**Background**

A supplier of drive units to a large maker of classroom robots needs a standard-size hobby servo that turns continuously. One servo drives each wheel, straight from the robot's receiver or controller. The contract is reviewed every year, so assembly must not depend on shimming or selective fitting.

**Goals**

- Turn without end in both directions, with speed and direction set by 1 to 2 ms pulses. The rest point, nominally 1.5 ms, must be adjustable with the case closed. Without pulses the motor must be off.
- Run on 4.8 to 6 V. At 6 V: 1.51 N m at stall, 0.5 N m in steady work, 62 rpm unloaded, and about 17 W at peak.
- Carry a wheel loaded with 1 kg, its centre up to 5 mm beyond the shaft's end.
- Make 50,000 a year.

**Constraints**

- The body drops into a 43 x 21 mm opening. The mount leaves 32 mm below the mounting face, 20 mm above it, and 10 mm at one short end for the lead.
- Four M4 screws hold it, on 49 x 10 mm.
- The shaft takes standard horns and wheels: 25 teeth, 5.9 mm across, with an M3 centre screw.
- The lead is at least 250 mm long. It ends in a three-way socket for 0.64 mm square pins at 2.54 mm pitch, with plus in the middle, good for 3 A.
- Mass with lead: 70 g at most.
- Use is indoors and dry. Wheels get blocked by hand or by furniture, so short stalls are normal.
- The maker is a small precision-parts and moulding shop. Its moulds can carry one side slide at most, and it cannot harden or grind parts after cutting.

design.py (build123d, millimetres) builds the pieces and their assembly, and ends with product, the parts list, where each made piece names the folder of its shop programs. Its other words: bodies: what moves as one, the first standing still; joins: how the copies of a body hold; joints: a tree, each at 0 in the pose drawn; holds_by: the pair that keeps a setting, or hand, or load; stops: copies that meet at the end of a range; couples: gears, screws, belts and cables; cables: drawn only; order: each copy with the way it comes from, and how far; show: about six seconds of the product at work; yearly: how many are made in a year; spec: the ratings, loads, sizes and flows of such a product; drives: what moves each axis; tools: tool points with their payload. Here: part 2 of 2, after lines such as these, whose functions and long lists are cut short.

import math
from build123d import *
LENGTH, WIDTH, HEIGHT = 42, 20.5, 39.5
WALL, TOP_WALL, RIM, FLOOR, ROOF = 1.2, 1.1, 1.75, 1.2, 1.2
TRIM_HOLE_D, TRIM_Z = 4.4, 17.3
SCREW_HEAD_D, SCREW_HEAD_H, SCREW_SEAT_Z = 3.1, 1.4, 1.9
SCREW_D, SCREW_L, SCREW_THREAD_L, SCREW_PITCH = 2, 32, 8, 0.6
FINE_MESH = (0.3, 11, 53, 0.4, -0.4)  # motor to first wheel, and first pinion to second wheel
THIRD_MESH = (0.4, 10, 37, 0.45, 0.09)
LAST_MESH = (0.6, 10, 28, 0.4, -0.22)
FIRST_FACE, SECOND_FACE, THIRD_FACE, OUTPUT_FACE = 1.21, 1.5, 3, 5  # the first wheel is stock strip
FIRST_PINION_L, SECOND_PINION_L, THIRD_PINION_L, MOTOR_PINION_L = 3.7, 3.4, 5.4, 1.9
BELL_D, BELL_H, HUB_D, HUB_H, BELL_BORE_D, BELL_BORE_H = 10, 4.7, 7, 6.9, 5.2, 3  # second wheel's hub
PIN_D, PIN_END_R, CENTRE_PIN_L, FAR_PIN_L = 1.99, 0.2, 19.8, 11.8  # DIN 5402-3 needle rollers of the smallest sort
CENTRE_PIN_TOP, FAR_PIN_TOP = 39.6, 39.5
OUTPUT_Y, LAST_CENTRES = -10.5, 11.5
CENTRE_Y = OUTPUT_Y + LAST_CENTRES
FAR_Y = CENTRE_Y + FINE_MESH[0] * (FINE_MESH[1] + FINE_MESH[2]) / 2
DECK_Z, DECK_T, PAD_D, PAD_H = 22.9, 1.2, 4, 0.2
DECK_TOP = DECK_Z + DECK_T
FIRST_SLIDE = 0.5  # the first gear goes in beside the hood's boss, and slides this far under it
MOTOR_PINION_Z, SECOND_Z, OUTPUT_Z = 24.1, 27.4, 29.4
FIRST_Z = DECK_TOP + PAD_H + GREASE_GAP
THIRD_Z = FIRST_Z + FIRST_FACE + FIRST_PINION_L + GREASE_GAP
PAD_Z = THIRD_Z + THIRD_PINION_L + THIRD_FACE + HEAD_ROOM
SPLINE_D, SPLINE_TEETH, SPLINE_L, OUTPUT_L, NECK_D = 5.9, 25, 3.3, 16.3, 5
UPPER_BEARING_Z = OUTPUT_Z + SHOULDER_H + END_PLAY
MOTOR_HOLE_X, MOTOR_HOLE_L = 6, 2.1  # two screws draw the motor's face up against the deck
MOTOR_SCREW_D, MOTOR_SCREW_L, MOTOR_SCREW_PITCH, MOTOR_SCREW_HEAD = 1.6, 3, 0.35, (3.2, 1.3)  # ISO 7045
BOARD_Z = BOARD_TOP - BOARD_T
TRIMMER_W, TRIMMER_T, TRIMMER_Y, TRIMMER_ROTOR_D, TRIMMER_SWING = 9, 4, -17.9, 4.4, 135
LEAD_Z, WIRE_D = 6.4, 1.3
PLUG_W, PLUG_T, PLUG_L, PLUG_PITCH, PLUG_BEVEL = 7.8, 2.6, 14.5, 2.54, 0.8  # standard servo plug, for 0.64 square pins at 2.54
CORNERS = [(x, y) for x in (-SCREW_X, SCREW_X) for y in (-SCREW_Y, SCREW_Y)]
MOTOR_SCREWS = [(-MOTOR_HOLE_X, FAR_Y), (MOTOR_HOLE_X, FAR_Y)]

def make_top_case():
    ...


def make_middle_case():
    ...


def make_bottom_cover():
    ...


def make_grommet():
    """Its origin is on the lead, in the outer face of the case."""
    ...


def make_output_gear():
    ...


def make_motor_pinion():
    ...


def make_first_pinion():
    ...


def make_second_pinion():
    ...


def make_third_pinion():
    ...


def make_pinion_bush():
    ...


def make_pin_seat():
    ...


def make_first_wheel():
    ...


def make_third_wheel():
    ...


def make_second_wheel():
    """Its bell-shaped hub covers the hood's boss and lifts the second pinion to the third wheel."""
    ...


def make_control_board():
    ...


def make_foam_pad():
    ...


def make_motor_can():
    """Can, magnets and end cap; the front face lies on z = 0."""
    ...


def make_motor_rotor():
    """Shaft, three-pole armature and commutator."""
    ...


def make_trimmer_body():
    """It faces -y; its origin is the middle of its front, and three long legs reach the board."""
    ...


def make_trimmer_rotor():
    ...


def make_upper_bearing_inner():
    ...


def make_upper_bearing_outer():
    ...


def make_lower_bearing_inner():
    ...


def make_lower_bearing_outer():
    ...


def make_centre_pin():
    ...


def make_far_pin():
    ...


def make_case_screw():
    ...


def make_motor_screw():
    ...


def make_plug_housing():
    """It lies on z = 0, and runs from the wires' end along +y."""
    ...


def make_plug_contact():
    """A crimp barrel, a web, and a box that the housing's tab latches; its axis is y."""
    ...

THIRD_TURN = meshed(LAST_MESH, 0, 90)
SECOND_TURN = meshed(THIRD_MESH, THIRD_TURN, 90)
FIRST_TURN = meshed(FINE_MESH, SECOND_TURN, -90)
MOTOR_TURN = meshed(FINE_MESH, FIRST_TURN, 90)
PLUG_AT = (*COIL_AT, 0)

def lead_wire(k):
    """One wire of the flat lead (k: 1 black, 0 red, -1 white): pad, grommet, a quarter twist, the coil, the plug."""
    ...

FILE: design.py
if __name__ == "__main__":
    screw, motor_screw, contact = make_case_screw(), make_motor_screw(), make_plug_contact()
    assembly = Compound(children=[
        Location((0, 0, 0)) * make_middle_case(),  # Middle case-1
        Location((0, 0, 0)) * make_top_case(),  # Top case-1
        Location((0, 0, 0)) * make_bottom_cover(),  # Bottom cover-1
        *[Location((x, y, SCREW_SEAT_Z), (180, 0, 0)) * screw for x, y in CORNERS],  # Case screw
        Location((0, -LENGTH / 2, LEAD_Z)) * make_grommet(),  # Grommet-1
        Location((0, OUTPUT_Y, OUTPUT_Z)) * make_output_gear(),  # Output gear-1
        Location((0, OUTPUT_Y, UPPER_BEARING_Z)) * make_upper_bearing_inner(),  # Upper bearing inner-1
        Location((0, OUTPUT_Y, UPPER_BEARING_Z)) * make_upper_bearing_outer(),  # Upper bearing outer-1
        Location((0, OUTPUT_Y, OUTPUT_Z)) * make_lower_bearing_inner(),  # Lower bearing inner-1
        Location((0, OUTPUT_Y, OUTPUT_Z)) * make_lower_bearing_outer(),  # Lower bearing outer-1
        Location((0, CENTRE_Y, CENTRE_PIN_TOP - CENTRE_PIN_L)) * make_centre_pin(),  # Centre pin-1
        Location((0, CENTRE_Y, PAD_Z)) * make_pin_seat(),  # Pin seat-1
        Location((0, FAR_Y, FAR_PIN_TOP - FAR_PIN_L)) * make_far_pin(),  # Far pin-1
        Location((0, CENTRE_Y, THIRD_Z + THIRD_PINION_L), (180, 0, -THIRD_TURN)) * make_third_pinion(),  # Third pinion-1
        Location((0, CENTRE_Y, THIRD_Z)) * make_pinion_bush(),  # Pinion bush-1
        Location((0, CENTRE_Y, THIRD_Z + THIRD_PINION_L), (0, 0, THIRD_TURN)) * make_third_wheel(),  # Third wheel-1
        Location((0, FAR_Y, SECOND_Z + HUB_H), (0, 0, SECOND_TURN)) * make_second_pinion(),  # Second pinion-1
        Location((0, FAR_Y, SECOND_Z), (0, 0, SECOND_TURN)) * make_second_wheel(),  # Second wheel-1
        Location((0, CENTRE_Y, FIRST_Z + FIRST_FACE), (0, 0, FIRST_TURN)) * make_first_pinion(),  # First pinion-1
        Location((0, CENTRE_Y, FIRST_Z), (0, 0, FIRST_TURN)) * make_first_wheel(),  # First wheel-1
        Location((0, FAR_Y, MOTOR_PINION_Z), (0, 0, MOTOR_TURN)) * make_motor_pinion(),  # Motor pinion-1
        Location((0, FAR_Y, DECK_Z)) * make_motor_can(),  # Motor can-1
        Location((0, FAR_Y, DECK_Z)) * make_motor_rotor(),  # Motor rotor-1
        *[Location((x, y, DECK_TOP + PAD_H)) * motor_screw for x, y in MOTOR_SCREWS],  # Motor screw
        Location((0, 0, BOARD_Z)) * make_control_board(),  # Control board-1
        Location((0, TRIMMER_Y, TRIM_Z)) * make_trimmer_body(),  # Trimmer body-1
        Location((0, TRIMMER_Y, TRIM_Z)) * make_trimmer_rotor(),  # Trimmer rotor-1
        Location((0, FAR_Y, FLOOR)) * make_foam_pad(),  # Foam pad-1
        Location(PLUG_AT) * make_plug_housing(),  # Plug housing-1
        *[Location(PLUG_AT) * Location((k * PLUG_PITCH, 0, PLUG_T / 2)) * contact for k in (1, 0, -1)],  # Plug contact
    ])

MOTOR = "brushed DC motor 16 x 19, 6 V, 15000 rpm, 1.45 ohm, 10.3 mN m at 2.9 A, knurled shaft, face tapped 2 x M1.6"
TRIMMER = "trimmer potentiometer 5k, 9 mm, side adjust, long legs"
PLUG = "servo plug, 3 sockets at 2.54 mm, 6 V DC 3 A, on a flat lead 3 x 26 AWG, 300 mm"
UPPER, LOWER = "open ball bearing MR106, 6 x 10 x 2.5", "open ball bearing 618/5, 5 x 11 x 3"
CASE = {"material": "PA6-GF30", "finish": "#303034 plastic"}
BRASS = {"material": "brass C360", "finish": "brass"}
STRONG_BRASS = {"material": "brass C360, 280 MPa yield", "finish": "brass"}  # certified bar, for the two wheels whose roots see up to 225 MPa
STEEL = {"material": "alloy steel 42CrMo4", "finish": "steel"}
ROLLER = {"material": "bearing steel 100Cr6, 60 HRC", "finish": "ground steel"}
Z = [0, 0, 1]
BELOW = [0, 0, -1]

product = {
    "name": "Continuous rotation servo",
    "yearly": 50000,
    "pieces": {
        "Top case": {"folder": "top_case", **CASE},
        "Middle case": {"folder": "middle_case", **CASE},
        "Bottom cover": {"folder": "bottom_cover", **CASE},
        "Grommet": {"folder": "grommet", "material": "TPE", "finish": "black rubber"},
        "Output gear": {"folder": "output_gear", **STRONG_BRASS},
        "Third wheel": {"folder": "third_wheel", **STRONG_BRASS},
        "Second wheel": {"folder": "second_wheel", **BRASS},
        "First wheel": {"folder": "first_wheel", "material": "brass C260", "finish": "brass"},
        "Third pinion": {"folder": "third_pinion", **STEEL},
        "Pinion bush": {"folder": "pinion_bush", "material": "phosphor bronze", "finish": "bronze"},
        "Second pinion": {"folder": "second_pinion", **STEEL},
        "First pinion": {"folder": "first_pinion", **BRASS},
        "Motor pinion": {"folder": "motor_pinion", **STEEL},
        "Pin seat": {"folder": "pin_seat", **BRASS},
        "Control board": {"folder": "control_board", "material": "FR4", "finish": "green plastic"},
        "Foam pad": {"folder": "foam_pad", "material": "foam", "finish": "dark grey foam"},
        "Motor can": {"bought": MOTOR, "material": "steel", "finish": "zinc steel", "grams": 12.5,
                      "threads": [{"male": False, "d": MOTOR_SCREW_D, "pitch": MOTOR_SCREW_PITCH, "from": [x, 0, 0], "to": [x, 0, -MOTOR_HOLE_L]} for x, _ in MOTOR_SCREWS]},
        "Motor rotor": {"bought": MOTOR, "material": "steel", "finish": "copper", "grams": 5.5},
        "Trimmer body": {"bought": TRIMMER, "material": "PBT-GF30", "finish": "black plastic", "grams": 0.6},
        "Trimmer rotor": {"bought": TRIMMER, "material": "PA6", "finish": "#c8641e plastic", "grams": 0.1},
        "Upper bearing inner": {"bought": UPPER, "material": "bearing steel 100Cr6", "finish": "steel", "grams": 0.2},
        "Upper bearing outer": {"bought": UPPER, "material": "bearing steel 100Cr6", "finish": "steel", "grams": 0.4},
        "Lower bearing inner": {"bought": LOWER, "material": "bearing steel 100Cr6", "finish": "steel", "grams": 0.35},
        "Lower bearing outer": {"bought": LOWER, "material": "bearing steel 100Cr6", "finish": "steel", "grams": 0.85},
        "Centre pin": {"bought": "hardened needle roller 2 x 19.8, DIN 5402-3, sort -8 to -10 um", **ROLLER, "grams": 0.48},
        "Far pin": {"bought": "hardened needle roller 2 x 11.8, DIN 5402-3, sort -8 to -10 um", **ROLLER, "grams": 0.29},
        "Motor screw": {"bought": "ISO7045 M1.6x3"},
        "Case screw": {"bought": "thread-forming screw for plastics 2 x 32, cross recessed pan head, zinc plated", "material": "steel", "finish": "zinc steel", "grams": 0.8,
                       "threads": [{"male": True, "d": SCREW_D, "pitch": -SCREW_PITCH, "from": [0, 0, SCREW_THREAD_L - SCREW_L], "to": [0, 0, -SCREW_L]}]},
        "Plug housing": {"bought": PLUG, "material": "PA6", "finish": "black plastic", "grams": 0.2},
        "Plug contact": {"bought": PLUG, "material": "phosphor bronze", "finish": "gold", "grams": 0.06},
    },
    "bodies": {
        "case": ["Middle case-1"],
        "output": ["Output gear-1", "Upper bearing inner-1", "Lower bearing outer-1"],
        "third gear": ["Third pinion-1", "Third wheel-1", "Pinion bush-1"],
        "second gear": ["Second pinion-1", "Second wheel-1"],
        "first gear": ["First pinion-1", "First wheel-1"],
        "rotor": ["Motor rotor-1", "Motor pinion-1"],
        "trimmer": ["Trimmer rotor-1"],
    },
    "joins": [
        ["First pinion-1", "First wheel-1", "press"], ["Second pinion-1", "Second wheel-1", "press"], ["Third pinion-1", "Third wheel-1", "press"],
        ["Pinion bush-1", "Third pinion-1", "press"], ["Motor pinion-1", "Motor rotor-1", "press"],
        ["Lower bearing outer-1", "Output gear-1", "press"], ["Upper bearing outer-1", "Top case-1", "press"], ["Pin seat-1", "Top case-1", "press"],
        ["Centre pin-1", "Middle case-1", "press"], ["Far pin-1", "Middle case-1", "press"],
        ["Motor can-1", "Control board-1", "solder"], ["Trimmer body-1", "Control board-1", "solder"],
        ["Foam pad-1", "Bottom cover-1", "glue"],  # self-adhesive
    ],
    "joints": [
        {"name": "output", "type": "hinge", "on": "case", "moves": "output", "at": [0, OUTPUT_Y, UPPER_BEARING_Z], "axis": Z},
        {"name": "third gear", "type": "hinge", "on": "case", "moves": "third gear", "at": [0, CENTRE_Y, THIRD_Z], "axis": Z},
        {"name": "second gear", "type": "hinge", "on": "case", "moves": "second gear", "at": [0, FAR_Y, SECOND_Z + HUB_H], "axis": Z},
        {"name": "first gear", "type": "hinge", "on": "case", "moves": "first gear", "at": [0, CENTRE_Y, FIRST_Z], "axis": Z},
        {"name": "rotor", "type": "hinge", "on": "case", "moves": "rotor", "at": [0, FAR_Y, DECK_Z], "axis": Z},
        {"name": "rest point", "type": "hinge", "on": "case", "moves": "trimmer", "at": [0, TRIMMER_Y, TRIM_Z], "axis": [0, 1, 0],
         "range": [-TRIMMER_SWING, TRIMMER_SWING], "holds_by": ["Trimmer rotor-1", "Trimmer body-1"]},
    ],
    "stops": [{"joint": "rest point", "at": end, "between": ["Trimmer rotor-1", "Trimmer body-1"]} for end in (-TRIMMER_SWING, TRIMMER_SWING)],
    # 53/11 x 53/11 x 37/10 x 28/10 = 240 to 1
    "couples": [
        {"follows": "third gear", "drive": "output", "ratio": -LAST_MESH[2] / LAST_MESH[1], "between": ["Third pinion-1", "Output gear-1"]},
        {"follows": "second gear", "drive": "third gear", "ratio": -THIRD_MESH[2] / THIRD_MESH[1], "between": ["Second pinion-1", "Third wheel-1"]},
        {"follows": "first gear", "drive": "second gear", "ratio": -FINE_MESH[2] / FINE_MESH[1], "between": ["First pinion-1", "Second wheel-1"]},
        {"follows": "rotor", "drive": "first gear", "ratio": -FINE_MESH[2] / FINE_MESH[1], "between": ["Motor pinion-1", "First wheel-1"]},
    ],
    # At 6 V: 15000 rpm / 240 = 62 rpm. The bridge holds the stalled motor to 2.9 A: 10.3 mN m x 240 x 64 % = 1.58 N m, a third of it for steady work
    "drives": [{"joint": "output", "by": ["Motor can-1", "Motor rotor-1"], "rated": 0.5, "peak": 1.51, "speed": 372, "brake": False}],
    "tools": [{"on": "Output gear-1", "at": [0, OUTPUT_Y, OUTPUT_Z + OUTPUT_L], "payload_kg": 1}],
    # Supply: 4.8 to 6 V from the receiver, 2.9 A at most, by the red and black wires (26 AWG) to J1.2 and J1.1.
    # Logic: 3.3 V, 2 mA from the regulator U2, for the controller U1 and the trimmer RV1, whose legs stand in the board.
    # Motor: bridge Q1 to Q4 (over 15 A each), which U1 chops at 2.9 A through the shunt R1 at stall and in reversals, to the terminals M1.1 and M1.2, which stand in the board.
    # Command: pulses of 1 to 2 ms by the white wire to J1.3. There is no brake, encoder or stop button: without pulses the bridge is off.
    # Stall: U1 counts the winding's heat above 1.5 W and turns the bridge off at 21 J, after 2 s at 2.9 A, for 14 s and until the pulses have been at rest.
    "cables": [{"d": WIRE_D, "finish": f"{colour} plastic", "through": lead_wire(k)} for k, colour in ((1, "black"), (0, "#f0300f"), (-1, "white"))],
    "order": [
        {"group": "motor", "steps": [{"put": ["Motor can-1", "Motor rotor-1"]}, {"put": ["Motor pinion-1"], "from": Z, "travel": 4}]},
        # Each of the three compound gears is reamed to its running size once it has been pressed together
        {"group": "first gear", "steps": [{"put": ["First wheel-1"]}, {"put": ["First pinion-1"], "from": Z, "travel": 4}]},
        {"group": "second gear", "steps": [{"put": ["Second wheel-1"]}, {"put": ["Second pinion-1"], "from": Z, "travel": 6}]},
        {"group": "third gear", "steps": [{"put": ["Third pinion-1"]}, {"put": ["Pinion bush-1"], "from": Z, "travel": 10}, {"put": ["Third wheel-1"], "from": Z, "travel": 5}]},
        {"group": "output", "steps": [{"put": ["Output gear-1"]}, {"put": ["Lower bearing inner-1", "Lower bearing outer-1"], "from": BELOW, "travel": 5}]},
        {"group": "top", "steps": [
            {"put": ["Top case-1"]},
            {"put": ["Upper bearing inner-1", "Upper bearing outer-1"], "from": BELOW, "travel": 14},
            {"put": ["Pin seat-1"], "from": BELOW, "travel": 14}]},
        {"group": "cover", "steps": [{"put": ["Bottom cover-1"]}, {"put": ["Foam pad-1"], "from": Z, "travel": 10}]},
        {"put": ["Middle case-1"]},
        {"put": ["Far pin-1"], "from": Z, "travel": 14},  # an anvil backs the hood from below, through the motor's seat
        {"put": ["@motor"], "from": BELOW, "travel": 26},
        {"put": ["Motor screw-1", "Motor screw-2"], "from": Z, "travel": 12},
        {"put": ["Trimmer body-1", "Trimmer rotor-1"], "from": BELOW, "travel": 22},  # the case now lies deck down
        {"put": ["Control board-1"], "from": BELOW, "travel": 5},  # on to its pegs; the motor's tabs and the trimmer's legs are then soldered in place
        {"put": ["Grommet-1"], "from": BELOW, "travel": 8},  # it hangs on the lead, threaded on before the soldering
        {"put": ["@cover"], "from": BELOW, "travel": 8},
        {"put": ["@first gear"], "path": [[0, -FIRST_SLIDE, 0], [0, 0, 10]]},
        {"put": ["Centre pin-1"], "from": Z, "travel": 14},
        {"put": ["@second gear"], "from": Z, "travel": 14},
        {"put": ["@output"], "from": Z, "travel": 12},
        {"put": ["@third gear"], "from": Z, "travel": 18},
        {"put": ["@top"], "from": Z, "travel": 20},  # teeth and pins are greased first
        {"put": [f"Case screw-{n}" for n in (1, 2, 3, 4)], "from": BELOW, "travel": 36},
        {"put": ["Plug housing-1", "Plug contact-1", "Plug contact-2", "Plug contact-3"], "from": Z, "travel": 10},
    ],
    "show": [
        {"move": {"output": 720}, "seconds": 2.4, "steady": True},
        {"move": {"rest point": 30}, "seconds": 0.6},
        {"move": {"rest point": 0}, "seconds": 0.6},
        {"move": {"output": 0}, "seconds": 2.4, "steady": True},
    ],
    "spec": {"grams": 60, "volts": 6, "watts": 17, "mates": [["Output gear-1", "M3"]], "loads": [{"joint": "output", "newton_metres": 1.51}]},
}
